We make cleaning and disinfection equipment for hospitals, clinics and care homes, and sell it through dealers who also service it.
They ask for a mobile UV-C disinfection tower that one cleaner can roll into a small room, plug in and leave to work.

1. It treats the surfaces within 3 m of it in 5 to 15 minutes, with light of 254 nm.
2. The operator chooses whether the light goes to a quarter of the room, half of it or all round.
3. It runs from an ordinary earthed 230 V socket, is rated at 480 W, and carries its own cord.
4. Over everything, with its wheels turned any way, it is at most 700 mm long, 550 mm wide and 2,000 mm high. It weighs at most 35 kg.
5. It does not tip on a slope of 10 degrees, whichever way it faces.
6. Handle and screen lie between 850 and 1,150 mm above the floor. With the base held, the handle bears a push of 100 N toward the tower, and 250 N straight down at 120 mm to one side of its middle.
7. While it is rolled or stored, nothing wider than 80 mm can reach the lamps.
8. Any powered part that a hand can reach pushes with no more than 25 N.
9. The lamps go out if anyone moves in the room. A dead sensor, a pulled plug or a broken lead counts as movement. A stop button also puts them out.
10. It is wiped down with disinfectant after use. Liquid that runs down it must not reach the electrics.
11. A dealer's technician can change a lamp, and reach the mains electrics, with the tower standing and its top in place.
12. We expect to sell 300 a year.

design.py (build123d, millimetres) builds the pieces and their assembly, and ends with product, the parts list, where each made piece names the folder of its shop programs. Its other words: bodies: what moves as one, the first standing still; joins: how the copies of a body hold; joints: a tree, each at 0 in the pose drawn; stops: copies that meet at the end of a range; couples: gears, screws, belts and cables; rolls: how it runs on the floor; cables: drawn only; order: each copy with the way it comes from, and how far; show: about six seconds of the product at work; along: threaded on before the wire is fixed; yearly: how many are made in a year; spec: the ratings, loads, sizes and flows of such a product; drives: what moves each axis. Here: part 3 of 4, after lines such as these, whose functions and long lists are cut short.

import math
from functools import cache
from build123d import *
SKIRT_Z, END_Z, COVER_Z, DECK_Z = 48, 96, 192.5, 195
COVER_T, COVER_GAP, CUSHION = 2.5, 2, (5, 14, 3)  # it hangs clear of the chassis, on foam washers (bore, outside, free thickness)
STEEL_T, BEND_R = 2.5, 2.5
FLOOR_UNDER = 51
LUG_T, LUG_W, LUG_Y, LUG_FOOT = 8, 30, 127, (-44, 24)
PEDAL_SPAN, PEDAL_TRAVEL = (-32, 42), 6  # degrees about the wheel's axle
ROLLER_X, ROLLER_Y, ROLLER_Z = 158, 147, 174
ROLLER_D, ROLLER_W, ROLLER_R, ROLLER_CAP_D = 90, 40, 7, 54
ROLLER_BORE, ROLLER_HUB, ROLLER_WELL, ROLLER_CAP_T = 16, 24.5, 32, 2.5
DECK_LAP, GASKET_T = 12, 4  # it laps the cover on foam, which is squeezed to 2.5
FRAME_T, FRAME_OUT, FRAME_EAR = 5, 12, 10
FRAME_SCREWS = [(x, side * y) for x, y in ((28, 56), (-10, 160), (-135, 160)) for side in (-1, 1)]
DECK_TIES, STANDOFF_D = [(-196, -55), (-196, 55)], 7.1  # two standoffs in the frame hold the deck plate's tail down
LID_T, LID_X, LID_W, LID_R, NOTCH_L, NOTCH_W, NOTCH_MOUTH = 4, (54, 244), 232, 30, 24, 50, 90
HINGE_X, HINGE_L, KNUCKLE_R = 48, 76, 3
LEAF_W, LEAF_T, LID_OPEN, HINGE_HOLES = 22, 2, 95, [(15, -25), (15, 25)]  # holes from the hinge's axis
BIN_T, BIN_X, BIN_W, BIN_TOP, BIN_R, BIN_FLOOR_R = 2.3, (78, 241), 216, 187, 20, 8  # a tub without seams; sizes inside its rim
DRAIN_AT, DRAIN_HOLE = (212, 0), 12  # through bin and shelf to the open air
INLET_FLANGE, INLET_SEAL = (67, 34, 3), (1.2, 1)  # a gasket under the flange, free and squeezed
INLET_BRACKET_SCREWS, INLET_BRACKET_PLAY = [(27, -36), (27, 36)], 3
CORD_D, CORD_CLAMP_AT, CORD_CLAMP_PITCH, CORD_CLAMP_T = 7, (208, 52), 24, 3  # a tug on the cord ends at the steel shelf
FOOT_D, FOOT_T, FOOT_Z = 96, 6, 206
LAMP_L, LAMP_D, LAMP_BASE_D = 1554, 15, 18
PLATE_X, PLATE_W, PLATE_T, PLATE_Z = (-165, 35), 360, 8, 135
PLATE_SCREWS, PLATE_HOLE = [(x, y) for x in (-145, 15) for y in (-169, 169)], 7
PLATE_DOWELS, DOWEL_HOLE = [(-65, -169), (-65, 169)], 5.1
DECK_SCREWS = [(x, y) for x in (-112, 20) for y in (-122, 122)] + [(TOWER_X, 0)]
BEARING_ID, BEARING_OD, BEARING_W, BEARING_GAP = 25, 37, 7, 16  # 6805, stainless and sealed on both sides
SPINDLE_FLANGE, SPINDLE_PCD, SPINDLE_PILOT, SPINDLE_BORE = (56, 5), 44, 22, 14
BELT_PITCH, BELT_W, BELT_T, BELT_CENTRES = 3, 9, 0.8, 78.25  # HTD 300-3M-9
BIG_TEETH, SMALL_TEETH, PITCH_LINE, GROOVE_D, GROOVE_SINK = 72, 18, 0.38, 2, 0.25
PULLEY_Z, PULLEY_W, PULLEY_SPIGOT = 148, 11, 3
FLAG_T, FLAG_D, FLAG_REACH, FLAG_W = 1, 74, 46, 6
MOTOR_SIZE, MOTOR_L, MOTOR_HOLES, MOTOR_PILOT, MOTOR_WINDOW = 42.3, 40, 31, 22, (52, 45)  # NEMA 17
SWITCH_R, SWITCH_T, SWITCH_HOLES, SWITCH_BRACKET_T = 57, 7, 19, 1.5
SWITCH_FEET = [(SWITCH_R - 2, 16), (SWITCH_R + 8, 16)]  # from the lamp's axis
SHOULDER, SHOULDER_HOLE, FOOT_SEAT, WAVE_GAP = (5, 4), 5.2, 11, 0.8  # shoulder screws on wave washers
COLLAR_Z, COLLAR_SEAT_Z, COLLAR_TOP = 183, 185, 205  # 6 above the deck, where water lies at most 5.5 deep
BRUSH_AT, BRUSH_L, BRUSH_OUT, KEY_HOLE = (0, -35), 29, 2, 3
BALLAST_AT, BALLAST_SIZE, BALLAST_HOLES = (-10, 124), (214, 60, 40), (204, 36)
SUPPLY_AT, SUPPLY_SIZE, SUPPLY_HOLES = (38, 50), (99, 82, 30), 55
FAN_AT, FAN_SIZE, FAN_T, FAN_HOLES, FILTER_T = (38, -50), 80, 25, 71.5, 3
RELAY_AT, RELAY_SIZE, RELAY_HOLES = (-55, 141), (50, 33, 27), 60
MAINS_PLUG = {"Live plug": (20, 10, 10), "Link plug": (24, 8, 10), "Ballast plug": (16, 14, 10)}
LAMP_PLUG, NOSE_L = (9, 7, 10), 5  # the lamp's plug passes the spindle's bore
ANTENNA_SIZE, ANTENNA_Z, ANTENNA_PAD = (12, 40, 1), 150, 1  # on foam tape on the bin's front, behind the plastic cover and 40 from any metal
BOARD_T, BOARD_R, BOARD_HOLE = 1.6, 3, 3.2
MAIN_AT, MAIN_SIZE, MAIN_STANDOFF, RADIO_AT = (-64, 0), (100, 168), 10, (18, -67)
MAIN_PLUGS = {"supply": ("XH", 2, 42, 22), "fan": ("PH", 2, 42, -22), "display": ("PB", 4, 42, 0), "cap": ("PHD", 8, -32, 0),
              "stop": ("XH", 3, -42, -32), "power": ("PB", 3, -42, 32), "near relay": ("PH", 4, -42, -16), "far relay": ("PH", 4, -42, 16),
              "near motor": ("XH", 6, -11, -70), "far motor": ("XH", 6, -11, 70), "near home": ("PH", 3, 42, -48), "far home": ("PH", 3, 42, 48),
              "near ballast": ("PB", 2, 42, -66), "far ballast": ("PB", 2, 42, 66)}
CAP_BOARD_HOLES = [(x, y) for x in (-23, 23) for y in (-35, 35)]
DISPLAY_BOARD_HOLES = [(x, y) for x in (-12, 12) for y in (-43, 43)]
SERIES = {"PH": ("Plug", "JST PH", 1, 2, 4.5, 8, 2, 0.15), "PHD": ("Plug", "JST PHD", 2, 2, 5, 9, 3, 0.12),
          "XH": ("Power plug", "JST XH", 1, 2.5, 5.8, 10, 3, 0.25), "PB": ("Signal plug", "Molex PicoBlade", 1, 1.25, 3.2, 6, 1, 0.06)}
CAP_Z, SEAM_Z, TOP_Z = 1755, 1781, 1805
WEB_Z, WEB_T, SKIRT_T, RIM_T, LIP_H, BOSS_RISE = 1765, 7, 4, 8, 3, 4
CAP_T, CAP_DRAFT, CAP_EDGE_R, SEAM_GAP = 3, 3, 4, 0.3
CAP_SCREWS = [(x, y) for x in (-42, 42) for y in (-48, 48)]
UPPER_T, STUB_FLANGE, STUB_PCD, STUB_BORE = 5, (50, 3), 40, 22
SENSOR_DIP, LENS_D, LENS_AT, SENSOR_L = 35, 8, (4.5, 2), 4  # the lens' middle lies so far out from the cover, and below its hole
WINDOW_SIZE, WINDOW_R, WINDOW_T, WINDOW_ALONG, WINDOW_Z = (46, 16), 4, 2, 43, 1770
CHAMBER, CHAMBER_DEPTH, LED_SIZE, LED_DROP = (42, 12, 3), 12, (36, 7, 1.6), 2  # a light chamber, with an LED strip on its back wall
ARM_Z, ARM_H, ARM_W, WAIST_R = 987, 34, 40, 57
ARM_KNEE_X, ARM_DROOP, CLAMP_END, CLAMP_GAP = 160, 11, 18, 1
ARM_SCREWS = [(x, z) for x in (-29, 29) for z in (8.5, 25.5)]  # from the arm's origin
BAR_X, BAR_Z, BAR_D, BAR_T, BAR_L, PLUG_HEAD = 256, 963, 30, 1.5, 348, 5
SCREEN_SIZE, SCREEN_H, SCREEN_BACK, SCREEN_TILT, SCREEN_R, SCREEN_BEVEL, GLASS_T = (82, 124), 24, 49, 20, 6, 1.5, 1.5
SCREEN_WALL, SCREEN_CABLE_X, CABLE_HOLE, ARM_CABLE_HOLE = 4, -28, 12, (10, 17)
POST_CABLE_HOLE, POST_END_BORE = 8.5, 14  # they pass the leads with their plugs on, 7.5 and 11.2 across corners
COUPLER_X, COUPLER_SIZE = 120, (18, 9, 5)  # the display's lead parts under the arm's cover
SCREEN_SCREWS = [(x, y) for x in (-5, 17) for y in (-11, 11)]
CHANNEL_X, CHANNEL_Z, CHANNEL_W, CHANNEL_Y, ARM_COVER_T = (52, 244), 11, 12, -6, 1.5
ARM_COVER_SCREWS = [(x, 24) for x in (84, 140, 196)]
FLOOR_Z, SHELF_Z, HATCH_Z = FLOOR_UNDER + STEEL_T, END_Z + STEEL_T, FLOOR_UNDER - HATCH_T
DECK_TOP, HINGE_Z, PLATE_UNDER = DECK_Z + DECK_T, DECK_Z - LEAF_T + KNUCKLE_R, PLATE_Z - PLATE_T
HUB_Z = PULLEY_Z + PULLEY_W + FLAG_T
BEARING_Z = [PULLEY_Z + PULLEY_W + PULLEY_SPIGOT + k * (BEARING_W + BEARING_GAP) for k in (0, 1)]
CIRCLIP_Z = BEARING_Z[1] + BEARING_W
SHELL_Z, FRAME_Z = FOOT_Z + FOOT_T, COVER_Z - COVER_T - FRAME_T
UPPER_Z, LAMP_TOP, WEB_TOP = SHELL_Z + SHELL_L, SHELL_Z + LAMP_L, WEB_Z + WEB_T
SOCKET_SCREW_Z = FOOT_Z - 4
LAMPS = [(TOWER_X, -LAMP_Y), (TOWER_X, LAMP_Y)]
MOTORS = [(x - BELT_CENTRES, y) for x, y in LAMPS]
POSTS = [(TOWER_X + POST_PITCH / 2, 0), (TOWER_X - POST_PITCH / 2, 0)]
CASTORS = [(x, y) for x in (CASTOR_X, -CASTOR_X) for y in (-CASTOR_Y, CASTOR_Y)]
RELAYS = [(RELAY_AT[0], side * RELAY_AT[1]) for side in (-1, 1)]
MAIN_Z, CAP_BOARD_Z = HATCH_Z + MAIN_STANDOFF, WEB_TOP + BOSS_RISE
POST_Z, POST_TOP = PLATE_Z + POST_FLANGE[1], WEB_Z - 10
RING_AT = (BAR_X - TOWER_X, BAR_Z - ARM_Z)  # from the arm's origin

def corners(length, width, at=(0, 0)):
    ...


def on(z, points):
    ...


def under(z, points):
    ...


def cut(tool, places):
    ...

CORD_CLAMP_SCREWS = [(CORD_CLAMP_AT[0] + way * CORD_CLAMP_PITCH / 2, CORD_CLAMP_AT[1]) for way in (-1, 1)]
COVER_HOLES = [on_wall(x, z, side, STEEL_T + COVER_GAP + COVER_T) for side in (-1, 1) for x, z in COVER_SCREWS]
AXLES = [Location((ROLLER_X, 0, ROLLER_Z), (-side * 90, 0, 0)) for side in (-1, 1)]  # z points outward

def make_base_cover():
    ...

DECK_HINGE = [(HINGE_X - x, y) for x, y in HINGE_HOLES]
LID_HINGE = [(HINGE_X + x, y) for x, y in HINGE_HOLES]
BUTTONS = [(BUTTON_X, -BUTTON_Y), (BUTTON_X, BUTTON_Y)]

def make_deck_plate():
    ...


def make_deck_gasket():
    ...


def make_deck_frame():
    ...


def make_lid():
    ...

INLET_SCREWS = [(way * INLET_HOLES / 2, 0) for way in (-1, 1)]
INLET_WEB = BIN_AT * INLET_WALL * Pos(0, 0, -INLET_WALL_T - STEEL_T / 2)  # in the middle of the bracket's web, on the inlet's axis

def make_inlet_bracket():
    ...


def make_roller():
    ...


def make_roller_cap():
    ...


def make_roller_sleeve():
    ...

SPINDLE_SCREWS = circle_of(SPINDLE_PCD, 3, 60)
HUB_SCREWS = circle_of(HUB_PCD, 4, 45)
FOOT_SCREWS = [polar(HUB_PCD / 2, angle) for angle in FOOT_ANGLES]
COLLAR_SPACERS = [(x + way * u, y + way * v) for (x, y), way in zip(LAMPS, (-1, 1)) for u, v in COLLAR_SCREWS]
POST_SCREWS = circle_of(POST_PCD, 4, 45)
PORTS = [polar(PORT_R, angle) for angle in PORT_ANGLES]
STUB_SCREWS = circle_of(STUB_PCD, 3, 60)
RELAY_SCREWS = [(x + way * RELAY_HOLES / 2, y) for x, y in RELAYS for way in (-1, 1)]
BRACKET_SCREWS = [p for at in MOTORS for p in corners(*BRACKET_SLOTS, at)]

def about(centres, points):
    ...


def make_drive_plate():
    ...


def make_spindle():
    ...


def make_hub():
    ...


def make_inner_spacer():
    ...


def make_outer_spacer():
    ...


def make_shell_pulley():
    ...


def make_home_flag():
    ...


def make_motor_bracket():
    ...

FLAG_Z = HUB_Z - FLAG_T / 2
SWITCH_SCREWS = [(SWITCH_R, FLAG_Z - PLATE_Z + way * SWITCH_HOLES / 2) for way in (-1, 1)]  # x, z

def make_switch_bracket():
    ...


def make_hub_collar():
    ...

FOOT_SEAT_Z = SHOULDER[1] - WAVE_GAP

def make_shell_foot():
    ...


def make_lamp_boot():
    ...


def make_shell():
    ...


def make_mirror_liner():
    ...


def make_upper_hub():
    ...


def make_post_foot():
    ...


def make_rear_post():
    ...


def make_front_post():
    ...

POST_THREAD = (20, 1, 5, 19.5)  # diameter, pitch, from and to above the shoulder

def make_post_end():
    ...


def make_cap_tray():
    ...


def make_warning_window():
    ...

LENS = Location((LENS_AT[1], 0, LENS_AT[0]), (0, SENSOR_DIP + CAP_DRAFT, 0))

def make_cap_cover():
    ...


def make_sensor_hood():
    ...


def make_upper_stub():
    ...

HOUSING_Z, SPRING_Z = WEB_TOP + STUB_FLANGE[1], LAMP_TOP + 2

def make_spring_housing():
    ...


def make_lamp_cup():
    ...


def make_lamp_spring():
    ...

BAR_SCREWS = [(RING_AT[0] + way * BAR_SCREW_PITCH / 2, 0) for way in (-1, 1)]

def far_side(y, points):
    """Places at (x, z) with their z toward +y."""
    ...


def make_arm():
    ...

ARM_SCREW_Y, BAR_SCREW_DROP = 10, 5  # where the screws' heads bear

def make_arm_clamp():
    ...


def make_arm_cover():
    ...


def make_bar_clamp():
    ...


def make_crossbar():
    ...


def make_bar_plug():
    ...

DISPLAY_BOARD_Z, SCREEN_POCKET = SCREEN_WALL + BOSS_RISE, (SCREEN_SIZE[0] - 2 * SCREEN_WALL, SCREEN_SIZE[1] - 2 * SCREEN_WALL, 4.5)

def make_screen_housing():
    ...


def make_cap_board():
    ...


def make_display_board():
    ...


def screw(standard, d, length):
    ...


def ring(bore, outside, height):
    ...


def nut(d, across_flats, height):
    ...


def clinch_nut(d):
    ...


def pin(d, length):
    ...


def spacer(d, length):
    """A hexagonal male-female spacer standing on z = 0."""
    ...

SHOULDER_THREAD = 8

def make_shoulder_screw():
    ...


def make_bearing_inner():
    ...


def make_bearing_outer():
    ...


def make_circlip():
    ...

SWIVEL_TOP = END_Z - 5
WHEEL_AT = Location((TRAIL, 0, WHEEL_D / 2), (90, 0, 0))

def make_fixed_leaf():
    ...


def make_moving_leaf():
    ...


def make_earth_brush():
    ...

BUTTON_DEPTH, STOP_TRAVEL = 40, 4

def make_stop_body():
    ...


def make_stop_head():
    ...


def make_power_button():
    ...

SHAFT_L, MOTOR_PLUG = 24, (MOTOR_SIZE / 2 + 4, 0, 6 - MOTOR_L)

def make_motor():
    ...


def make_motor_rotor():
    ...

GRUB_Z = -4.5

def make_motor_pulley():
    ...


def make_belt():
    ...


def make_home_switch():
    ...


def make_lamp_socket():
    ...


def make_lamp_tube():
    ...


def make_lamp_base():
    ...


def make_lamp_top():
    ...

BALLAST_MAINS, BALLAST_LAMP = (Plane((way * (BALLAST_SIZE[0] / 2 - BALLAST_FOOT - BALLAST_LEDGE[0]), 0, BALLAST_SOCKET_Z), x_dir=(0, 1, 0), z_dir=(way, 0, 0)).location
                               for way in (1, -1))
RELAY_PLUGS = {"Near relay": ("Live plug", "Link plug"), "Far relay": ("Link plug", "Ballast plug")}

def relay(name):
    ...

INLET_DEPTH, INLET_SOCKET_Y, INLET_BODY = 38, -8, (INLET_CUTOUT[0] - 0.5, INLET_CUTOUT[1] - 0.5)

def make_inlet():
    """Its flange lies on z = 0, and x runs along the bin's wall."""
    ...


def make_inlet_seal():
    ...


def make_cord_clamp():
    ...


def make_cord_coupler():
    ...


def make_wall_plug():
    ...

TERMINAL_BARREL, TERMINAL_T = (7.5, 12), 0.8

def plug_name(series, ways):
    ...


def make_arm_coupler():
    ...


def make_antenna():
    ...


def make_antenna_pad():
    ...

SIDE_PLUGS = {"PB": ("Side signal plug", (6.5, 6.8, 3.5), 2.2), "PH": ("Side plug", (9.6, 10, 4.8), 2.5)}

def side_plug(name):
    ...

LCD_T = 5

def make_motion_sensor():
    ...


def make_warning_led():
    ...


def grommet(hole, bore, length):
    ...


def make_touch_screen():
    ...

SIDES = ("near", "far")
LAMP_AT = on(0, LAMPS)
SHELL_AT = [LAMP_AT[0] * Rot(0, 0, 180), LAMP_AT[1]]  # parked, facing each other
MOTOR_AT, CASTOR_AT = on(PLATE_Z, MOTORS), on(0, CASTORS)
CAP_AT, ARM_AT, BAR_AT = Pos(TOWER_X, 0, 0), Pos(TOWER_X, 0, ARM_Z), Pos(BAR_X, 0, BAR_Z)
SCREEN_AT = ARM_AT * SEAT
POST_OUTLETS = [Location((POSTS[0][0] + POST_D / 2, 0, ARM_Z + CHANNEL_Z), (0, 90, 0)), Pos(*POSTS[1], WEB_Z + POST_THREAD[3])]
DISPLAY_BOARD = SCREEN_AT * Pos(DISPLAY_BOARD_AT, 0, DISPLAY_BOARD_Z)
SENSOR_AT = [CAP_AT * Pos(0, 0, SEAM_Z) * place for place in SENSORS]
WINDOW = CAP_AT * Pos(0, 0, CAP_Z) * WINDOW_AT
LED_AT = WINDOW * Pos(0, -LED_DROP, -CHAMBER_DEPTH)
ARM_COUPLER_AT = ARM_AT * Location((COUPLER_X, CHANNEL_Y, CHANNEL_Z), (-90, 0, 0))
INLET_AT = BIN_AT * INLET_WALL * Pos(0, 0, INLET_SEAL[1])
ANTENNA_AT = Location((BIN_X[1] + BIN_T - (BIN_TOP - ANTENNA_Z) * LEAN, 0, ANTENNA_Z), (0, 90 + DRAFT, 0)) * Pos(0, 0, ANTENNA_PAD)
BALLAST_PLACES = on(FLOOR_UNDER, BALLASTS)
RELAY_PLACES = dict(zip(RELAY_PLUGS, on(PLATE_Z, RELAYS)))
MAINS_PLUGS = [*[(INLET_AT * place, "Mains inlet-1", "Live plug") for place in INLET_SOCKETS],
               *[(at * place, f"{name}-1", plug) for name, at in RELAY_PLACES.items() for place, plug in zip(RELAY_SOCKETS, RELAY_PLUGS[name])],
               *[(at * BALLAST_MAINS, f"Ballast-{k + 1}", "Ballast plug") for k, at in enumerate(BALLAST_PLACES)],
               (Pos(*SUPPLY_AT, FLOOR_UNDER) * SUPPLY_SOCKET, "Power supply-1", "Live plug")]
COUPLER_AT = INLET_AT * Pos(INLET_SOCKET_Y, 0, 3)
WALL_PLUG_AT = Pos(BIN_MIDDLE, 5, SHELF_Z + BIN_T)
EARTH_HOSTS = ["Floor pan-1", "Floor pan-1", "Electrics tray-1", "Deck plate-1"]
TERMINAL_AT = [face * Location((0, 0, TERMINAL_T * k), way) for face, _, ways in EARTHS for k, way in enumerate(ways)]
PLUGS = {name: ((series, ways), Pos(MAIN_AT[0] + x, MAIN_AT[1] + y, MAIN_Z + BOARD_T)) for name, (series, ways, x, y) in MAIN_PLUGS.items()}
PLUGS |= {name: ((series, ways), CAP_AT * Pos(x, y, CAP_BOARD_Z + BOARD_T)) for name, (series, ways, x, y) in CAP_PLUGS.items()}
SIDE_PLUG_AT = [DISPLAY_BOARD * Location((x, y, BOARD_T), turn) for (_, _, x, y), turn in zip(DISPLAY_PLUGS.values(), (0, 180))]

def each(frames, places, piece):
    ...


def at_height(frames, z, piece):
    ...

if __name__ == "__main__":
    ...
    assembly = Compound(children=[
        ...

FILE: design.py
        Pos(*DRAIN_AT, SHELF_Z + BIN_T) * grommet(DRAIN_HOLE, 9, 8),  # Drain grommet-1
        ANTENNA_AT * make_antenna_pad(),  # Antenna pad-1
        ANTENNA_AT * make_antenna(),  # Antenna-1
        INLET_AT * make_inlet(),  # Mains inlet-1
        INLET_AT * make_inlet_seal(),  # Inlet seal-1
        Location() * make_inlet_bracket(),  # Inlet bracket-1
        *each([INLET_WEB], under(-STEEL_T / 2, INLET_SCREWS), clinch_nut(3)),  # Inlet nut
        *cut(ring(4.3, 8, 0.5), on(PLATE_Z + STEEL_T, INLET_BRACKET_SCREWS)),  # Inlet bracket washer
        *cut(screw("ISO4762", 4, 10), on(PLATE_Z + STEEL_T + 0.5, INLET_BRACKET_SCREWS)),  # Inlet bracket screw
        *each([INLET_AT], on(INLET_FLANGE[2], INLET_SCREWS), screw("ISO7380", 3, 12)),  # Inlet screw
        COUPLER_AT * make_cord_coupler(),  # Cord coupler-1
        Pos(*CORD_CLAMP_AT, SHELF_Z + BIN_T) * make_cord_clamp(),  # Cord clamp-1
        *cut(screw("ISO7380", 4, 12), on(SHELF_Z + BIN_T + CORD_CLAMP_T, CORD_CLAMP_SCREWS)),  # Cord clamp screw
        WALL_PLUG_AT * make_wall_plug(),  # Wall plug-1
        Pos(0, 0, PLATE_UNDER) * make_drive_plate(),  # Drive plate-1
        *cut(pin(5, 12), under(PLATE_Z, PLATE_DOWELS)),  # Dowel
        *cut(screw("ISO4762", 6, 16), on(PLATE_Z, PLATE_SCREWS)),  # Plate screw
        RELAY_PLACES["Near relay"] * relay("Near relay"),  # Near relay-1
        RELAY_PLACES["Far relay"] * relay("Far relay"),  # Far relay-1
        *cut(screw("ISO7380", 4, 10), on(PLATE_Z + 2, RELAY_SCREWS)),  # Relay screw
        *at_height(LAMP_AT, PLATE_Z, make_spindle()),  # Spindle
        *each(LAMP_AT, on(PLATE_Z + SPINDLE_FLANGE[1], SPINDLE_SCREWS), screw("ISO10642", 4, 12)),  # Spindle screw
        *at_height(LAMP_AT, FOOT_Z, make_lamp_socket()),  # Lamp socket
        *each(LAMP_AT, [Location((LAMP_BASE_D / 2 + 2.95, 0, SOCKET_SCREW_Z), (0, 90, 0))], screw("ISO4026", 3, 3)),  # Socket screw

        *each(LAMP_AT, [Pos(0, 0, z) for z in (*BEARING_Z, UPPER_Z + UPPER_T - BEARING_W)], make_bearing_inner()),  # Bearing inner
        *each(LAMP_AT, [Pos(0, 0, z) for z in (*BEARING_Z, UPPER_Z + UPPER_T - BEARING_W)], make_bearing_outer()),  # Bearing outer
        *at_height(LAMP_AT, BEARING_Z[0] + BEARING_W, make_inner_spacer()),  # Inner spacer
        *at_height(LAMP_AT, BEARING_Z[0] + BEARING_W, make_outer_spacer()),  # Outer spacer
        *at_height(LAMP_AT, CIRCLIP_Z, make_circlip()),  # Circlip
        *at_height(SHELL_AT, HUB_Z, make_hub()),  # Hub
        *at_height(LAMP_AT, HUB_Z - FLAG_T, make_home_flag()),  # Home flag
        *at_height(LAMP_AT, PULLEY_Z, make_shell_pulley()),  # Shell pulley
        *each(LAMP_AT, under(PULLEY_Z, HUB_SCREWS), screw("ISO10642", 4, 20)),  # Pulley screw
        *cut(make_motor(), MOTOR_AT),  # Motor
        *cut(make_motor_rotor(), MOTOR_AT),  # Motor rotor
        *cut(make_motor_bracket(), MOTOR_AT),  # Motor bracket
        *each(MOTOR_AT, on(STEEL_T, corners(MOTOR_HOLES, MOTOR_HOLES)), screw("ISO4762", 3, 6)),  # Motor screw
        *cut(screw("ISO7380", 4, 10), on(PLATE_Z + STEEL_T, BRACKET_SCREWS)),  # Bracket screw
        *cut(make_motor_pulley(), on(PULLEY_Z, MOTORS)),  # Motor pulley
        *each(on(PULLEY_Z, MOTORS), [Location((7, 0, GRUB_Z), (0, 90, 0))], screw("ISO4026", 3, 5)),  # Pulley set screw
        *at_height(LAMP_AT, PULLEY_Z + (PULLEY_W - BELT_W) / 2, make_belt()),  # Belt
        *at_height(LAMP_AT, PLATE_Z, make_switch_bracket()),  # Switch bracket
        *at_height(LAMP_AT, FLAG_Z, make_home_switch()),  # Home switch
        *each(LAMP_AT, far_side(SWITCH_T / 2 + SWITCH_BRACKET_T, [(x, PLATE_Z + z) for x, z in SWITCH_SCREWS]), clinch_nut(3)),  # Switch nut
        *each(LAMP_AT, [Location((x, -SWITCH_T / 2, PLATE_Z + z), (90, 0, 0)) for x, z in SWITCH_SCREWS], screw("ISO4762", 3, 10)),  # Switch screw
        *each(LAMP_AT, on(PLATE_Z + SWITCH_BRACKET_T, SWITCH_FEET), screw("ISO4762", 3, 8)),  # Switch foot screw
        *cut(make_post_foot(), on(PLATE_Z, POSTS)),  # Post foot
        Pos(*POSTS[0], POST_Z) * make_front_post(),  # Front post-1
        Pos(*POSTS[1], POST_Z) * make_rear_post(),  # Rear post-1
        *cut(make_post_end(), on(WEB_Z, POSTS)),  # Post end
        *cut(screw("ISO4762", 6, 16), on(POST_Z, about(POSTS, POST_SCREWS))),  # Post screw
        *cut(spacer(4, DECK_Z - PLATE_Z), on(PLATE_Z, DECK_SCREWS)),  # Deck spacer
        *cut(spacer(4, COLLAR_SEAT_Z - PLATE_Z), on(PLATE_Z, COLLAR_SPACERS)),  # Collar spacer
        *at_height(SHELL_AT, COLLAR_Z, make_hub_collar()),  # Hub collar
        *cut(screw("ISO10642", 4, 16), on(COVER_Z, COLLAR_SPACERS)),  # Collar screw
        *each(SHELL_AT, [Pos(*BRUSH_AT, FOOT_Z)], make_earth_brush()),  # Earth brush
        *each(SHELL_AT, under(COLLAR_Z, [BRUSH_AT]), nut(6, 10, 3)),  # Brush nut
        *cut(spacer(4, FRAME_Z - PLATE_Z), on(PLATE_Z, FRAME_SCREWS)),  # Frame spacer
        Pos(0, 0, FRAME_Z) * make_deck_frame(),  # Deck frame-1
        *cut(ring(4, STANDOFF_D, DECK_Z - FRAME_Z), on(FRAME_Z, DECK_TIES)),  # Deck standoff
        *cut(screw("ISO10642", 4, 12), on(FRAME_Z + FRAME_T, FRAME_SCREWS)),  # Frame screw
        Location() * make_base_cover(),  # Base cover-1
        *at_height(COVER_HOLES, -COVER_T - COVER_GAP, ring(*CUSHION)),  # Cover cushion
        *cut(screw("ISO7380", 4, 10), COVER_HOLES),  # Cover screw
        Pos(0, 0, DECK_Z) * make_deck_plate(),  # Deck plate-1
        *cut(screw("ISO10642", 4, 12), on(DECK_TOP, DECK_SCREWS + DECK_TIES)),  # Deck screw
        Pos(0, 0, DECK_Z - GASKET_T) * make_deck_gasket(),  # Deck gasket-1
        Pos(*BUTTONS[0], DECK_TOP) * make_stop_body(),  # Stop switch-1
        Pos(*BUTTONS[0], DECK_TOP) * make_stop_head(),  # Stop button-1
        Pos(*BUTTONS[1], DECK_TOP) * make_power_button(),  # Power button-1
        *cut(nut(22, 25, 4), on(DECK_Z - 4, BUTTONS)),  # Button nut
        Pos(0, 0, DECK_Z) * make_lid(),  # Lid-1
        Pos(HINGE_X, 0, HINGE_Z) * make_fixed_leaf(),  # Fixed leaf-1
        Pos(HINGE_X, 0, HINGE_Z) * make_moving_leaf(),  # Moving leaf-1
        *cut(screw("ISO10642", 4, 6), on(DECK_TOP, DECK_HINGE) + on(DECK_Z + LID_T, LID_HINGE)),  # Hinge screw
        *at_height(AXLES, LUG_Y + LUG_T, make_roller_sleeve()),  # Roller sleeve
        *at_height(AXLES, ROLLER_Y, make_roller()),  # Roller
        *at_height(AXLES, ROLLER_Y + ROLLER_HUB + 0.5, ring(8.4, 24, 2)),  # Roller washer
        *at_height(AXLES, ROLLER_Y + ROLLER_HUB + 2.5, screw("ISO4762", 8, 45)),  # Roller bolt
        *at_height(AXLES, ROLLER_Y + ROLLER_W - ROLLER_CAP_T, make_roller_cap()),  # Roller cap
        *at_height(SHELL_AT, FOOT_Z, make_shell_foot()),  # Shell foot
        *each(SHELL_AT, on(FOOT_Z + FOOT_SEAT_Z, FOOT_SCREWS), ring(5.3, 10, 0.5)),  # Wave washer
        *each(SHELL_AT, on(FOOT_Z + SHOULDER[1], FOOT_SCREWS), make_shoulder_screw()),  # Foot screw
        *at_height(SHELL_AT, SHELL_Z, make_shell()),  # Shell
        *at_height(SHELL_AT, SHELL_Z, make_mirror_liner()),  # Mirror liner
        *at_height(SHELL_AT, UPPER_Z, make_upper_hub()),  # Upper hub
        *each(SHELL_AT, under(FOOT_Z, PORTS) + on(UPPER_Z + UPPER_T, PORTS), screw("ISO10642", 4, 16)),  # Shell screw
        *at_height(LAMP_AT, SHELL_Z, make_lamp_tube()),  # Lamp tube
        *at_height(LAMP_AT, SHELL_Z, make_lamp_base()),  # Lamp base
        *at_height(LAMP_AT, SHELL_Z, make_lamp_boot()),  # Lamp boot
        *cut(make_lamp_top(), under(LAMP_TOP, LAMPS)),  # Lamp top
        ARM_AT * make_arm(),  # Arm-1
        ARM_AT * make_arm_clamp(),  # Arm clamp-1
        *each([ARM_AT], far_side(ARM_SCREW_Y, ARM_SCREWS), screw("ISO4762", 6, 20)),  # Arm screw
        ARM_AT * Location((0, ARM_W / 2, 0), (90, 0, 0)) * make_arm_cover(),  # Arm cover-1
        *each([ARM_AT], far_side(ARM_W / 2, ARM_COVER_SCREWS), screw("ISO7380", 3, 8)),  # Arm cover screw
        ARM_COUPLER_AT * make_arm_coupler(),  # Arm coupler-1
        BAR_AT * Rot(90, 0, 0) * make_crossbar(),  # Crossbar-1
        *each([BAR_AT * Rot(way * 90, 0, 0) for way in (1, -1)], [Pos(0, 0, BAR_L / 2)], make_bar_plug()),  # Bar plug
        BAR_AT * make_bar_clamp(),  # Bar clamp-1
        *each([ARM_AT], under(RING_AT[1] - BAR_SCREW_DROP, BAR_SCREWS), screw("ISO4762", 4, 12)),  # Bar screw
        SCREEN_AT * make_screen_housing(),  # Screen housing-1
        *each([SCREEN_AT], on(SCREEN_WALL, SCREEN_SCREWS), screw("ISO10642", 4, 12)),  # Screen screw
        SCREEN_AT * Pos(SCREEN_CABLE_X, 0, SCREEN_WALL) * grommet(CABLE_HOLE, 10.2, SCREEN_WALL - 0.3),  # Screen grommet-1
        DISPLAY_BOARD * make_display_board(),  # Display board-1
        SIDE_PLUG_AT[0] * side_plug("base"),  # Side signal plug-1
        SIDE_PLUG_AT[1] * side_plug("screen"),  # Side plug-1
        *each([DISPLAY_BOARD], on(BOARD_T, DISPLAY_BOARD_HOLES), screw("ISO7380", 3, 6)),  # Display board screw
        SCREEN_AT * Pos(0, 0, SCREEN_H) * make_touch_screen(),  # Touch screen-1
        CAP_AT * Pos(0, 0, CAP_Z) * make_cap_tray(),  # Cap tray-1
        WINDOW * Pos(0, 0, -WINDOW_T) * make_warning_window(),  # Warning window-1
        LED_AT * make_warning_led(),  # Warning LED-1
        *cut(nut(POST_THREAD[0], 30, 10), on(WEB_TOP, POSTS)),  # Post nut
        POST_OUTLETS[0] * grommet(POST_CABLE_HOLE, 4.1, 4),  # Post grommet-1
        POST_OUTLETS[1] * grommet(POST_END_BORE, 4.1, 6),  # Cap grommet-1
        *at_height(LAMP_AT, WEB_TOP, make_upper_stub()),  # Upper stub
        *at_height(LAMP_AT, LAMP_TOP, make_lamp_cup()),  # Lamp cup
        *at_height(LAMP_AT, SPRING_Z, make_lamp_spring()),  # Lamp spring
        *at_height(LAMP_AT, HOUSING_Z, make_spring_housing()),  # Spring housing
        *each(LAMP_AT, on(HOUSING_Z + STUB_FLANGE[1], STUB_SCREWS), screw("ISO4762", 4, 12)),  # Stub screw
        CAP_AT * Pos(0, 0, CAP_BOARD_Z) * make_cap_board(),  # Cap board-1
        *each([CAP_AT], on(CAP_BOARD_Z + BOARD_T, CAP_BOARD_HOLES), screw("ISO7380", 3, 8)),  # Cap board screw
        *each([CAP_AT], on(WEB_TOP, CAP_SCREWS), spacer(3, TOP_Z - CAP_T - WEB_TOP)),  # Cap spacer
        CAP_AT * Pos(0, 0, SEAM_Z) * make_cap_cover(),  # Cap cover-1
        *cut(make_sensor_hood(), SENSOR_AT),  # Sensor hood
        *each(SENSOR_AT, [LENS], make_motion_sensor()),  # Motion sensor
        *each([CAP_AT], on(TOP_Z, CAP_SCREWS), screw("ISO7380", 3, 8)),  # Cap screw
    ])


# ---------------------------------------------------------------- cables

def point(place, *local):
    return tuple((place * Pos(*local)).position)


def cable(d, finish, *points, r=None):
    """A fixed cable along straight lines through the points, with its corners bent at r."""
    p, r = [Vector(q) for q in points], r or 3 * d + 0.3
    ways = [(b - a).normalized() for a, b in zip(p, p[1:])]
    stations = [(p[0], ways[0])]
    for corner, before, after in zip(p[1:], ways, ways[1:]):
        back = r * math.tan(math.radians(before.get_angle(after)) / 2)
        stations += [(corner - before * back, before), (corner + after * back, after)]
    stations.append((p[-1], ways[-1]))
    return {"d": d, "finish": finish, "through": [["frame", [round(v, 2) for v in at], [round(v, 3) for v in way]] for at, way in stations]}


def into(plug, z):
    """The last two points of a lead that comes down from height z into a plug."""
    (series, _), place = PLUGS[plug]
    x, y, top = point(place, 0, 0, SERIES[series][5])
    return (x, y, z), (x, y, top)


def out_of(plug, run, across=0):
    """The first two points of a cable that leaves a mains plug."""
    place, _, duty = MAINS_PLUGS[plug]
    return [point(place, 0, across, MAINS_PLUG[duty][2] + z) for z in (0, run)]


def barrel(terminal):
    return point(TERMINAL_AT[terminal], TERMINAL_BARREL[0], 0, TERMINAL_BARREL[1])


def earth_wire(start, end, z):
    return cable(2.5, EARTH, start, (*start[:2], z), (*end[:2], z), end)


SUPPLY_TOP, BALLAST_SIDE, RELAY_BACK = FLOOR_UNDER + SUPPLY_SIZE[2], BALLAST_AT[1] - BALLAST_SIZE[1] / 2, RELAY_AT[0] - RELAY_SIZE[0] / 2
INLET_EARTH, RADIO = point(INLET_AT, -INLET_BODY[0] / 2, -10, -24), (MAIN_AT[0] + RADIO_AT[0] - 6, MAIN_AT[1] + RADIO_AT[1] - 6.5)
LANE_Z, CAP_LANE_Z = 112, 1799.5  # under the drive plate, and under the cap's roof
MAINS, SIGNAL, EARTH = "black rubber", "grey plastic", "green plastic"


def side_cables(k):
    side, s, (x, y) = SIDES[k], 2 * k - 1, LAMPS[k]
    motor, button = point(MOTOR_AT[k], *MOTOR_PLUG), BUTTONS[k]
    button_plug, relay_plug, fault_plug = into(("stop", "power")[k], 108), into(f"{side} relay", 108), into(f"{side} ballast", 82)
    lamp_plug, lamp_bend = (point(BALLAST_PLACES[k] * BALLAST_LAMP, 0, 0, LAMP_PLUG[2] + run) for run in (0, 13))
    return [
        cable(4, "white plastic", lamp_plug, lamp_bend, (*lamp_bend[:2], LANE_Z), (x, y, LANE_Z), (x, y, FOOT_Z - 14)),  # lamp
        cable(2.5, SIGNAL, (fault_plug[0][0], s * BALLAST_SIDE, 82), *fault_plug),  # ballast fault
        earth_wire(point(SHELL_AT[k], *BRUSH_AT, FOOT_Z - BRUSH_L), barrel(6 + k), 164),  # earth brush
        cable(4, MAINS, motor, *into(f"{side} motor", motor[2])),  # motor and brake
        cable(3, SIGNAL, (x + SWITCH_R + 7, y, FLAG_Z), (44, y, FLAG_Z), (44, y, LANE_Z), *into(f"{side} home", LANE_Z)),  # home switch
        cable(3, "red plastic", *button_plug[::-1], (-178, s * 32, 108), (-178, s * 32, 146), (-178, button[1], 146), (*button, 146), (*button, DECK_TOP - BUTTON_DEPTH)),
        cable(3, "blue plastic", *relay_plug[::-1], (-190, s * 16, 108), (-190, s * 16, 152), (-190, RELAYS[k][1], 152), (RELAY_BACK, RELAYS[k][1], 152)),  # coil, read-back
    ]


def sensor_cable(k, plug, *between):
    return cable(2, SIGNAL, point(SENSOR_AT[k] * LENS, 0, 0, -SENSOR_L), point(SENSOR_AT[k] * LENS, 0, 0, -SENSOR_L - 2.4), point(SENSOR_AT[k], -1.5, 0, -21),
                 *[point(CAP_AT, *p) for p in between], *into(plug, between[-1][2]))


def led_lead(way, finish):
    ends = [(x, y + way, z) for x, y, z in into("warning", 1793)]
    start = point(LED_AT, 1.27 * way, LED_SIZE[1] / 2, 0.8)
    return cable(1.1, finish, start, (*start[:2], 1793), *ends, r=6)


def to_coupler(way):
    return [point(ARM_COUPLER_AT, way * (COUPLER_SIZE[0] / 2 + run), 0, COUPLER_SIZE[2] / 2) for run in (8, 0)]


CORD_COIL = [(x, y, 110 + 8 * turn + 2 * k) for turn in range(4) for k, (x, y) in enumerate(((104, 90), (104, -90), (222, -90), (222, 90)))]
CORD_END, CORD_Z = point(WALL_PLUG_AT, 0, -32, 11), SHELF_Z + BIN_T + CORD_D / 2 - 0.2
STACKED = 3.3  # two leads leave the far ballast's plug, one above the other
CHANNEL = ARM_Z + CHANNEL_Z

# The tray's mains leads lie level and have loops, so that it slides out to the far side until their plugs are in the open.
# Its thin leads have longer loops, the deck plate's have loops to lift it, and all are tied in looms; those are drawn straight
# Rails
#   230 V, 2.1 A: cord, 3 x 1.0 mm2; inlet with fuses T6.3 A, switch and filter; from it to the supply, and through
#     relays 1 and 2 in series (two poles, 30 A) to both ballasts. Each of these leads has latching plugs,
#     keyed and coloured by duty: nothing that is always live fits a ballast or the far relay.
#   Earth: from the inlet to a chassis stud of its own; from a second stud to tray and drive plate, which carries
#     posts and spindles; from there to the deck plate, and by a brush to each shell.
#   Lamps, 1.2 A each: from a plug on each ballast by four PTFE leads through the spindles.
#   24 V, 2.2 A: from the supply to the main board, fused 2 A. The fan (0.1 A) has a switch there. Behind the stop button's
#     contact lie both relay coils (0.07 A each), both A4988 drivers (1 A a phase, four leads to each motor)
#     and both motors' brakes (0.15 A each, two more leads and a switch of their own).
#   5 V, 1 A, and 3.3 V: made on the main board, for controller, home switches and cap board.
#   Inputs of the main board: home switches, ballast faults, the relays' mirror contacts, power button, stop button, thermistor.
#   Rear post: 5 V and RS-485 to the cap board, and from it to four sensors and the warning strip (0.1 A); CLEAR comes back.
#   Front post: 24 V and RS-485 to the display board, which makes 5 V for the touch screen.
#   RS-485: a TVS array clamps the pair at each of the main board's two bus plugs.
#   Radio: coaxial lead from the controller to the antenna on the bin.
# Cut-off: CLEAR is 5 V only while all four sensors are fed, plugged in and see no motion. The coils' current passes a switch
# that CLEAR holds, and one that a latch holds; motion or the watchdog resets the latch. The controller cannot override either.
# A second channel: the cap board reads each sensor singly and reports over RS-485; on motion or silence the controller drops both relays.
# Before each cycle the cap board takes the feed from each sensor in turn, and CLEAR must fall each time. Each sensor must also
# have seen the operator walk round the tower. A blind or stuck sensor, a pinched core or a shorted switch thus bars the start.
cables = [
    cable(CORD_D, MAINS, point(COUPLER_AT, 0, 0, 42), (CORD_CLAMP_AT[0], INLET_SOCKET_Y, 168.8), (CORD_CLAMP_AT[0], 20, CORD_Z), (CORD_CLAMP_AT[0], 90, CORD_Z),
          *CORD_COIL, (CORD_END[0], 74, 152), (CORD_END[0], -72, 158), (CORD_END[0], -72, CORD_END[2]), CORD_END),
    cable(6, MAINS, *out_of(1, 64), (61, 98, 121), (61, -40, 121), *out_of(8, 48)[::-1]),  # inlet to supply
    cable(6, MAINS, *out_of(0, 115.5), *out_of(2, 30)[::-1]),  # inlet to the near relay
    cable(6, MAINS, *out_of(3, 72), (52, -95, 129), (52, 95, 129), *out_of(4, 72)[::-1]),  # relay to relay
    cable(6, MAINS, *out_of(5, 90), (70, 110, 129), (70, 26, 129), (70, 26, 91), (92, 62, 84.3), *out_of(7, 19, STACKED)[::-1]),  # far relay to far ballast
    cable(6, MAINS, *out_of(7, 19, -STACKED), *out_of(6, 19)[::-1]),  # on to the near ballast
    cable(2.5, EARTH, INLET_EARTH, (INLET_EARTH[0], -60, INLET_EARTH[2]), (64, -60, 120), (*barrel(0)[:2], 120), barrel(0)),  # inlet to chassis
    earth_wire(barrel(1), barrel(3), 104), earth_wire(barrel(2), barrel(5), 104),  # chassis to tray and drive plate
    earth_wire(barrel(8), barrel(4), 165),  # drive plate to deck plate
    cable(3, "red plastic", (0, 22, SUPPLY_TOP), (0, 22, 90.5), *into("supply", 90.5)),
    cable(2.5, MAINS, (2, -22, FLOOR_UNDER + FAN_T), (2, -22, 88), *into("fan", 88)),
    cable(1.4, MAINS, (*RADIO, MAIN_Z + BOARD_T + 3), (*RADIO, 100), (60, RADIO[1], 100), (74, -114, 100), (246, -114, 100), (246, -40, ANTENNA_Z),
          point(ANTENNA_AT, 0, -ANTENNA_SIZE[1] / 2, ANTENNA_SIZE[2]), r=8),
    *side_cables(0), *side_cables(1),
    cable(4, SIGNAL, into("cap", 0)[1], *[(*POSTS[1], CAP_LANE_Z)], *into("base", CAP_LANE_Z)),
    cable(4, SIGNAL, *into("display", 84)[::-1], (POSTS[0][0] - 4, 0, 114), (POSTS[0][0] - 4, 0, CHANNEL), (POSTS[0][0] + 30, 0, CHANNEL), *to_coupler(-1)),
    cable(4, SIGNAL, *to_coupler(1)[::-1], (ARM_KNEE_X - 40, 0, CHANNEL), point(SCREEN_AT, SCREEN_CABLE_X, 0, -15.8),
          point(SCREEN_AT, SCREEN_CABLE_X, 0, DISPLAY_BOARD_Z + 4), point(SIDE_PLUG_AT[0], -SIDE_PLUGS["PB"][1][0] / 2, 0, 2.4)),
    cable(2, SIGNAL, point(SIDE_PLUG_AT[1], -4.8, 0, 2.4), point(SIDE_PLUG_AT[1], -11.5, 0, 2.4), point(SIDE_PLUG_AT[1], -11.5, 0, SCREEN_H - LCD_T - DISPLAY_BOARD_Z - BOARD_T)),
    sensor_cable(0, "front", (38, -16, 1794)), sensor_cable(1, "far", (8, 98, 1797)),
    sensor_cable(2, "rear", (-59, 20, 1794)), sensor_cable(3, "near", (-8, -98, 1797)),
    led_lead(-1, "red plastic"), led_lead(1, "black plastic"),
]


# ---------------------------------------------------------------- the product

def some(piece, *numbers):
    return [f"{piece}-{n}" for n in numbers]


def first(piece, count):
    return some(piece, *range(1, count + 1))


def share(piece, k, count=1):
    """The copies of a piece that belong to the k-th of several like groups."""
    return some(piece, *range(k * count + 1, (k + 1) * count + 1))


def plug_copy(name):
    kind = PLUGS[name][0]
    return f"{plug_name(*kind)}-{[n for n in PLUGS if PLUGS[n][0] == kind].index(name) + 1}"


def mains_copy(k):
    duty = MAINS_PLUGS[k][2]
    return f"{duty}-{sum(plug[2] == duty for plug in MAINS_PLUGS[:k + 1])}"


def thread(d, start, end, male=False, pitch=None):
    return {"male": male, "d": d, "pitch": pitch or {3: 0.5, 4: 0.7, 6: 1, 8: 1.25, 12: 1.75}[d], "from": list(start), "to": list(end)}


def made(material, finish, *names, **more):
    return {name: {"folder": name.lower().replace(" ", "_"), "material": material, "finish": finish, **more} for name in names}


def standard(bought, *names):
    finish = "zinc steel" if bought.split()[0] in ("CLINCH", "STANDOFF", "STUD") else "stainless steel"
    return {name: {"bought": bought, "finish": finish} for name in names}


def unit(bought, material, finish, grams, **more):
    return {"bought": bought, "material": material, "finish": finish, "grams": grams, **more}


def spacer_unit(d, length, grams):
    return unit(f"hexagonal spacer M{d} x {length}, male-female", "brass C360", "nickel", grams,
                threads=[thread(d, (0, 0, 0), (0, 0, -6), True), thread(d, (0, 0, length), (0, 0, length - 10))])


CASTOR = "twin-wheel swivel castor 75 mm, 60 kg, stem M12 x 25, the front pair with latching brake"
STEPPER = "stepper motor NEMA 17, 24 V 1.2 A, 0.4 N m, with spring-applied brake 0.25 N m, lifted by 24 V 0.15 A"
LAMP = "amalgam UV-C lamp 190 W 1.2 A, 1554 mm, ozone-free"
HINGE = "friction torque hinge 76 mm, 1.2 N m, with stop at 95 degrees"
HINGE_THREADS = [[thread(4, (way * x, y, LEAF_T - KNUCKLE_R), (way * x, y, -KNUCKLE_R)) for x, y in HINGE_HOLES] for way in (-1, 1)]
RELAY = "power relay, two poles 250 V 30 A and a force-guided mirror contact, coil 24 V 1.7 W"
STOP = "emergency stop switch 22 mm, latching, normally closed, 24 V 6 A"
CORD = "mains cord 3 x 1.0 mm2, 250 V 10 A, with locking C13 coupler and earthed plug"
SILVER, STEEL_GREY = "#c4c5c8 paint", "#55585c paint"
BUTTON_THREAD = [thread(22, (0, 0, 0), (0, 0, -14), True, 1)]

pieces = {
    **made("mild steel S235", STEEL_GREY, "Floor pan", "Near side plate", "Far side plate", "Castor boss", "Castor pad", "Roller lug"),
    **made("galvanised steel DX51D", "zinc steel", "Electrics tray"),
    **made("mild steel S235", "zinc steel", "Motor bracket", "Inlet bracket"),
    **made("ABS V0", "#25243d paint", "Base cover"),
    **made("aluminium 5052-H32", "#b2b3b5 paint", "Deck plate", "Lid"),
    **made("aluminium 5052-H32", "aluminium", "Switch bracket", "Deck frame"),
    **made("ABS V0", "#55585c plastic", "Cord bin"),
    **made("foam", "black rubber", "Deck gasket"),  # soft closed-cell EPDM, self-adhesive
    **made("aluminium 5052-H32", SILVER, "Arm cover"),
    **made("aluminium 1050-H14", "polished aluminium", "Mirror liner"),
    **made("aluminium 6063-T6", "matt anodised aluminium", "Shell"),
    **made("aluminium 6061-T6", SILVER, "Arm", "Arm clamp", "Bar clamp", "Screen housing", "Cap tray"),
    **made("aluminium 6061-T6", "aluminium", "Drive plate", "Hub", "Shell pulley", "Upper hub", "Inner spacer", "Outer spacer", "Spring housing"),
    **made("aluminium 6061-T6", "nickel", "Shell foot"),
    **made("stainless steel 303", "stainless steel", "Spindle", "Upper stub", "Roller sleeve"),
    **made("stainless steel 304", "chrome", "Front post", "Rear post", "Post end"),
    **made("stainless steel 304", "stainless steel", "Post foot", "Crossbar", "Home flag", "Lamp spring"),
    **made("acetal (POM)", "white plastic", "Roller", "Roller cap"),  # a UV-stabilised grade
    **made("acetal (POM)", "black plastic", "Bar plug", "Hub collar"),
    **made("PTFE", "white plastic", "Lamp cup"),
    **made("silicone", "white plastic", "Lamp boot"),
    **made("PA12", "#85828c plastic", "Sensor hood"),  # dyed to match the cap's cover
    **made("PC", "#85828c plastic", "Cap cover"),  # smoked, so that the status lights shine through
    **made("acrylic", "#d8404a plastic", "Warning window"),  # opal, so that it glows all over
    **made("FR4", "green plastic", "Main board", "Cap board", "Display board"),
    **standard("CLINCH M3", "Switch nut", "Inlet nut"), **standard("CLINCH M4", "Floor nut", "Tray nut", "Cover nut"), **standard("CLINCH M6", "Flange nut"),
    **standard("STANDOFF M3x10", "Board standoff"), **standard("STANDOFF M4x10", "Deck standoff"),
    **standard("STUD M4x10", "Earth stud"), **standard("STUD M4x35", "Fan stud"),
    **standard("ISO4032 M4", "Earth nut"), **standard("ISO4035 M6", "Brush nut"), **standard("ISO10511 M4", "Fan nut"), **standard("ISO4035 M20x1", "Post nut"),
    **standard("ISO2338 5x12", "Dowel"), **standard("DIN137 M5", "Wave washer"),
    **standard("ISO4026 M3x3", "Socket screw"), **standard("ISO4026 M3x5", "Pulley set screw"),
    **standard("ISO7380 M3x5", "Supply screw"), **standard("ISO7380 M3x6", "Main board screw", "Display board screw"),
    **standard("ISO7380 M3x8", "Arm cover screw", "Cap board screw", "Cap screw"), **standard("ISO7380 M3x12", "Inlet screw"),
    **standard("ISO7380 M4x6", "Tray screw", "Ballast screw"), **standard("ISO7380 M4x8", "Bond screw"),

    **standard("ISO7380 M4x10", "Relay screw", "Bracket screw", "Bin screw"), **standard("ISO10642 M4x6", "Hinge screw"),
    **standard("ISO10642 M4x12", "Spindle screw", "Frame screw", "Deck screw", "Screen screw"), **standard("ISO10642 M4x16", "Collar screw", "Shell screw"),
    **standard("ISO10642 M4x20", "Pulley screw"), **standard("ISO4762 M3x6", "Motor screw"), **standard("ISO4762 M3x8", "Switch foot screw"),
    **standard("ISO4762 M3x10", "Switch screw"), **standard("ISO4762 M4x12", "Bar screw", "Stub screw"),
    **standard("ISO4762 M6x16", "Plate screw", "Post screw"), **standard("ISO4762 M6x20", "Arm screw"), **standard("ISO4762 M8x45", "Roller bolt"),
    **standard("ISO4762 M4x10", "Inlet bracket screw"), **standard("ISO7380 M4x12", "Cord clamp screw"),
    **standard("BEARING 6805", "Bearing inner", "Bearing outer"),
    "Cover screw": {"bought": "ISO7380 M4x10", "finish": "blackened steel"},
    "Sealing washer": {"bought": "NYLON M4", "finish": "white plastic"},
    "Foot screw": unit("low-head shoulder screw 5 x 4, M4", "stainless steel 303", "stainless steel", 2,
                       threads=[thread(4, (0, 0, -SHOULDER[1]), (0, 0, -SHOULDER[1] - SHOULDER_THREAD), True)]),
    "Earth brush": unit("sprung silver-graphite earthing brush in an M6 holder, with lead, 25 A, 3 N", "brass C360", "brass", 6,
                        threads=[thread(6, (0, 0, -BRUSH_L), (0, 0, -BRUSH_OUT), True)]),
    "Warning LED": unit("self-adhesive red LED strip with resistors, 5 V 0.1 A", "FR4", "red plastic", 1),
    "Inlet seal": unit("flange gasket for the C14 inlet, 1.2 mm", "rubber EPDM", "black rubber", 1.3),
    "Cord clamp": unit("saddle cord clamp for 7 mm cord, two M4 at 24", "PA6 V0", "black plastic", 1.5),
    "Antenna": unit("2.4 GHz antenna with coaxial lead and U.FL plug", "FR4", "black plastic", 3),
    "Antenna pad": unit("double-sided foam tape 12 x 40 x 1", "foam", "black rubber", 0.1),
    "Fan filter": unit("dust filter for an 80 mm fan, washable mesh in a frame of magnet strip", "ferrite magnet", "black plastic", 20),
    "Cover cushion": unit("self-adhesive foam washer 5 x 14 x 3", "foam", "black rubber", 0.1),
    "Roller washer": unit("wide washer ISO 7093 M8", "stainless steel 304", "stainless steel", 6),
    **{name: unit("toothed lock washer DIN 6798 M4", "spring steel", "zinc steel", 0.2) for name in ("Lock washer", "Inlet bracket washer")},
    "Screen grommet": unit("push-in sleeve grommet for a 12 mm hole", "rubber EPDM", "black rubber", 0.3),
    "Post grommet": unit("slit strain relief grommet for an 8.5 mm hole and 4 mm cable", "rubber EPDM", "black rubber", 0.3),
    "Cap grommet": unit("slit strain relief grommet for a 14 mm hole and 4 mm cable", "rubber EPDM", "black rubber", 1.3),
    "Drain grommet": unit("push-in sleeve grommet for a 12 mm hole, 8 long", "rubber EPDM", "black rubber", 0.6),
    "Circlip": unit("stainless circlip DIN 471 25 x 1.2", "stainless spring steel 301", "stainless steel", 2, flexible=True),
    "Deck spacer": spacer_unit(4, 60, 20), "Collar spacer": spacer_unit(4, 50, 17), "Frame spacer": spacer_unit(4, 50, 17), "Cap spacer": spacer_unit(3, 30, 6),
    "Castor stem": unit(CASTOR, "mild steel S235", "#9a9a9c paint", 80, threads=[thread(12, (0, 0, END_Z), (0, 0, END_Z + 25), True)]),
    "Castor body": unit(CASTOR, "PA6-GF30", "#969698 plastic", 110), "Castor pedal": unit(CASTOR, "PA6-GF30", "#48484a plastic", 20),
    "Castor wheel": unit(CASTOR, "PA6", "#8e8e90 plastic", 70), "Castor tyre": unit(CASTOR, "TPU", "#4c4c4e plastic", 22),
    "Motor": unit(STEPPER, "mild steel S235", "black paint", 365, threads=[thread(3, (x, y, 0), (x, y, -4.5)) for x, y in corners(MOTOR_HOLES, MOTOR_HOLES)]),
    "Motor rotor": unit(STEPPER, "stainless steel 303", "stainless steel", 70),
    "Motor pulley": unit("timing pulley HTD 3M, 18 teeth, 9 mm belt, bore 5", "aluminium 6061-T6", "aluminium", 9, threads=[thread(3, (7.5, 0, GRUB_Z), (2.5, 0, GRUB_Z))]),
    "Belt": unit("timing belt HTD 300-3M-9", "rubber CR", "black rubber", 7),
    "Home switch": unit("slotted optical switch, 5 mm slot, 5 V 12 mA, open collector", "PBT-GF30", "black plastic", 4),
    "Lamp tube": unit(LAMP, "glass", "clear", 150), "Lamp base": unit(LAMP, "ceramic", "white paint", 18), "Lamp top": unit(LAMP, "ceramic", "white paint", 10),
    "Lamp socket": unit("ceramic lamp socket G10q, 600 V 2 A", "ceramic", "white paint", 14),
    "Ballast": unit("electronic preheat ballast 230 V 200 W, with fault contact", "aluminium 5052-H32", "aluminium", 750),
    "Power supply": unit("enclosed power supply 230 V to 24 V 2.2 A", "aluminium 5052-H32", "aluminium", 230,
                         threads=[thread(3, (way * SUPPLY_HOLES / 2, 0, 0), (way * SUPPLY_HOLES / 2, 0, 5)) for way in (-1, 1)]),
    **{name: unit(f"{RELAY}; sockets for {a.lower()} and {b.lower()}", "PBT-GF30 V0", "black plastic", 75) for name, (a, b) in RELAY_PLUGS.items()},
    "Fan": unit("fan 80 x 25, 24 V 2 W", "PBT-GF30 V0", "black plastic", 80),
    "Mains inlet": unit("IEC 60320 C14 inlet 250 V 10 A with two fuses T6.3 A, two-pole switch and filter", "PA6 V0", "black plastic", 90),
    "Cord coupler": unit(CORD, "PVC", "black plastic", 40), "Wall plug": unit(CORD, "PVC", "black plastic", 50),
    "Earth terminal": unit("flag ring terminal M4, 1.5 mm2", "copper", "tin", 1),
    "Stop switch": unit(STOP, "PA6 V0", "#3c3c3e plastic", 30, threads=BUTTON_THREAD), "Stop button": unit(STOP, "PC", "#d2302c plastic", 12),
    "Power button": unit("flat push button switch 22 mm, 24 V 1 A", "stainless steel 304", "stainless steel", 35, threads=BUTTON_THREAD),
    "Button nut": unit("panel nut M22 x 1", "brass C360", "nickel", 5, threads=[thread(22, (0, 0, 0), (0, 0, 4), pitch=1)]),
    "Fixed leaf": unit(HINGE, "stainless steel 304", "stainless steel", 38, threads=HINGE_THREADS[0]),
    "Moving leaf": unit(HINGE, "stainless steel 304", "stainless steel", 33, threads=HINGE_THREADS[1]),
    "Motion sensor": unit("passive infrared motion sensor 5 V, 1 mA, 110 degrees, 8 mm lens, with lead; its open-collector output conducts only while it is fed and sees no motion",
                          "PBT-GF30", "white plastic", 1),
    "Touch screen": unit("4.3 inch serial touch display 5 V 0.3 A with cover glass", "glass", "#1c1c1e plastic", 95),
    "Side plug": unit("JST PH side-entry header with plug, 4 way, 2 A", "PA6 V0", "white plastic", 1),
    "Side signal plug": unit("Molex PicoBlade side-entry header with plug, 4 way, 1 A", "PA6 V0", "white plastic", 0.3),
    "Arm coupler": unit("Molex PicoBlade wire-to-wire connector, 4 way, 1 A, on an adhesive pad", "PA6 V0", "white plastic", 1),
    **{name: unit(f"latching mains plug with shrouded contacts, 3 way, 250 V 16 A, key {key}", "PA6 V0", f"{colour} plastic", 4)
       for name, key, colour in zip(MAINS_PLUG, "ABC", ("black", "grey", "blue"))},
    "Lamp plug": unit("keyed, latching lamp plug with shrouded contacts, 4 way, 600 V 5 A", "PA6 V0", "white plastic", 2),
    **{plug_name(series, ways): unit(f"{SERIES[series][1]} header with plug, {ways} way, {SERIES[series][6]} A", "PA6 V0", "white plastic", round(ways * SERIES[series][7], 2))
       for (series, ways), _ in PLUGS.values()},
}
pieces["Post end"]["threads"] = [thread(POST_THREAD[0], (0, 0, POST_THREAD[2]), (0, 0, POST_THREAD[3]), True, POST_THREAD[1])]

X, Y, Z = [1, 0, 0], [0, 1, 0], [0, 0, 1]
BACK, NEAR, BELOW = [-1, 0, 0], [0, -1, 0], [0, 0, -1]
OUT = (NEAR, Y)  # by side
CASTOR_NAMES = [f"{end} {side}" for end in ("front", "rear") for side in SIDES]
SIDE_PLATES = ["Near side plate-1", "Far side plate-1"]
POST_TUBES = ["Front post-1", "Rear post-1"]
DISPLAY_HEADERS = ["Side signal plug-1", "Side plug-1"]

bodies = {"frame": ["Floor pan-1"], "lid": ["Lid-1", "Moving leaf-1", *some("Hinge screw", 3, 4)], "stop button": ["Stop button-1"]}
joints = [
    {"name": "lid", "type": "hinge", "on": "frame", "moves": "lid", "at": [HINGE_X, 0, HINGE_Z], "axis": NEAR, "range": [0, LID_OPEN], "holds_by": ["Fixed leaf-1", "Moving leaf-1"]},
    {"name": "stop button", "type": "slide", "on": "frame", "moves": "stop button", "at": [*BUTTONS[0], DECK_TOP], "axis": BELOW, "range": [0, STOP_TRAVEL],
     "holds_by": ["Stop switch-1", "Stop button-1"]},
]
# Screws without a lock washer or lock nut are set with threadlocker, the castors' stems too; no join says so
joins = [
    *[[copy, "Floor pan-1", "weld"] for copy in SIDE_PLATES + first("Castor pad", 4) + first("Roller lug", 2)],  # MIG fillets
    *[[f"Castor pad-{k + 1}", other, "weld"] for k in range(4) for other in (f"Castor boss-{k + 1}", SIDE_PLATES[k % 2])],
    *[[copy, "Floor pan-1", "press"] for copy in first("Floor nut", 12)],
    *[[copy, "Inlet bracket-1", "press"] for copy in first("Inlet nut", 2)],
    *[[copy, "Deck frame-1", "press"] for copy in first("Deck standoff", 2)],
    *[[copy, "Electrics tray-1", "press"] for copy in first("Tray nut", 8) + first("Fan stud", 4) + first("Board standoff", 5)],
    *[[f"Earth stud-{k + 1}", host, "press"] for k, host in enumerate(EARTH_HOSTS)],
    *[[copy, SIDE_PLATES[k], "press"] for k in (0, 1) for copy in share("Cover nut", k, 4) + some("Flange nut", k + 1, k + 3)],
    *[[copy, SIDE_PLATES[k], "glue"] for k in (0, 1) for copy in share("Cover cushion", k, 4)],
    *[[mains_copy(k), host, "press"] for k, (_, host, _) in enumerate(MAINS_PLUGS)],  # these and the lamps' plugs latch
    *[[f"Lamp plug-{n}", f"Ballast-{n}", "press"] for n in (1, 2)],
    *[[copy, "Drive plate-1", "press"] for copy in first("Dowel", 2)],  # m6 in H7, drawn size on size
    *[[f"{fitting}-{k + 1}", POST_TUBES[k], "weld"] for k in (0, 1) for fitting in ("Post foot", "Post end")],  # TIG; the upper seam is ground flush
    *[[copy, "Crossbar-1", "snap"] for copy in first("Bar plug", 2)],
    *[[copy, "Cap cover-1", "snap"] for copy in first("Sensor hood", 4)],
    *[[f"Motion sensor-{n}", f"Sensor hood-{n}", "glue"] for n in range(1, 5)],  # its case is bedded in silicone
    *[[f"Lamp boot-{n}", f"Lamp base-{n}", "press"] for n in (1, 2)],
    # Only each header is soldered; its plug pulls out, and the two are drawn as one
    *[[plug_copy(name), "Main board-1" if name in MAIN_PLUGS else "Cap board-1", "solder"] for name in PLUGS],
    *[[copy, "Display board-1", "solder"] for copy in DISPLAY_HEADERS],
    ["Crossbar-1", "Bar clamp-1", "clamp"], ["Crossbar-1", "Arm-1", "clamp"],
    *[[half, post, "clamp"] for half in ("Arm-1", "Arm clamp-1") for post in POST_TUBES],  # its four screws take 3 N m each
    ["Screen grommet-1", "Screen housing-1", "press"], ["Post grommet-1", "Front post-1", "press"], ["Cap grommet-1", "Post end-2", "press"],
    ["Drain grommet-1", "Cord bin-1", "press"], ["Drain grommet-1", "Floor pan-1", "press"], ["Fan filter-1", "Electrics tray-1", "magnet"],
    ["Deck gasket-1", "Deck plate-1", "glue"], ["Arm coupler-1", "Arm-1", "glue"],
    ["Antenna pad-1", "Cord bin-1", "glue"], ["Antenna-1", "Antenna pad-1", "glue"],
    ["Cord coupler-1", "Mains inlet-1", "press"],  # it is plugged in and latches
    ["Wall plug-1", "Cord bin-1", "rests"],
    ["Touch screen-1", "Screen housing-1", "glue"],  # by bonding tape, which is cut to reach the display board
    ["Warning window-1", "Cap tray-1", "glue"], ["Warning LED-1", "Cap tray-1", "glue"],
]
couples, drives = [], []
for k, side in enumerate(SIDES):
    n = k + 1
    bodies[f"{side} shell"] = [*(f"{piece}-{n}" for piece in ("Shell", "Mirror liner", "Shell foot", "Upper hub", "Hub", "Home flag", "Shell pulley", "Outer spacer")),
                               *share("Bearing outer", k, 3), *share("Pulley screw", k, 4), *share("Foot screw", k, 3), *share("Wave washer", k, 3), *share("Shell screw", k, 6)]
    bodies[f"{side} rotor"] = [f"{piece}-{n}" for piece in ("Motor rotor", "Motor pulley", "Pulley set screw")]
    bodies[f"{side} roller"] = [f"Roller-{n}", f"Roller cap-{n}"]
    for name, at, axis in ((f"{side} shell", [*LAMPS[k], BEARING_Z[1]], Z), (f"{side} rotor", [*MOTORS[k], PLATE_Z], Z), (f"{side} roller", list(point(AXLES[k], 0, 0, ROLLER_Y)), Y)):
        joints.append({"name": name, "type": "hinge", "on": "frame", "moves": name, "at": at, "axis": axis})
    couples.append({"follows": f"{side} rotor", "drive": f"{side} shell", "between": [f"Motor pulley-{n}", f"Shell pulley-{n}"], "belt": f"Belt-{n}", "ratio": BIG_TEETH / SMALL_TEETH})
    # 0.4 N m holding with both phases at 1.2 A is 0.235 in microsteps of 1 A; times 4, less 5% for the belt, 0.9. Brush, seals and belt ask about 0.15.
    drives.append({"joint": f"{side} shell", "by": [f"Motor-{n}", f"Motor rotor-{n}"], "rated": 0.8, "peak": 0.9, "speed": 30, "brake": True})
    # The lower bearings' seats are k5 and K7, drawn size on size
    joins += [[copy, f"Spindle-{n}", "press"] for copy in share("Bearing inner", k, 3)[:2]]
    joins += [[copy, hub, "press"] for copy, hub in zip(share("Bearing outer", k, 3), [f"Hub-{n}"] * 2 + [f"Upper hub-{n}"])]
    joins += [[copy, f"Switch bracket-{n}", "press"] for copy in share("Switch nut", k, 2)]
    joins += [[f"Circlip-{n}", f"Spindle-{n}", "snap"], [f"Roller cap-{n}", f"Roller-{n}", "snap"]]
    joins.append([f"Mirror liner-{n}", f"Shell foot-{n}", "rests"])  # behind the shell's lips, and captive under the upper hub
for k, name in enumerate(CASTOR_NAMES):
    bodies[f"{name} castor"] = share("Castor body", k)
    bodies[f"{name} wheel"] = share("Castor wheel", k) + share("Castor tyre", k, 2)
    joints += [{"name": f"{name} swivel", "type": "hinge", "on": "frame", "moves": f"{name} castor", "at": [*CASTORS[k], SWIVEL_TOP], "axis": Z},
               {"name": f"{name} wheel", "type": "hinge", "on": f"{name} castor", "moves": f"{name} wheel", "at": list(point(CASTOR_AT[k] * WHEEL_AT, 0, 0, 0)), "axis": Y}]
BRAKES = [f"{name} brake" for name in CASTOR_NAMES[:2]]
for k, name in enumerate(BRAKES):
    bodies[name] = share("Castor pedal", k)
    joints.append({"name": name, "type": "hinge", "on": f"{CASTOR_NAMES[k]} castor", "moves": name, "at": list(point(CASTOR_AT[k] * WHEEL_AT, 0, 0, 0)), "axis": Y,
                   "range": [0, PEDAL_TRAVEL], "holds_by": share("Castor body", k) + share("Castor pedal", k)})


def put(copies, way=None, travel=30):
    step = {"put": [copies] if isinstance(copies, str) else copies}
    return step | ({"from": list(way), "travel": travel} if way else {})
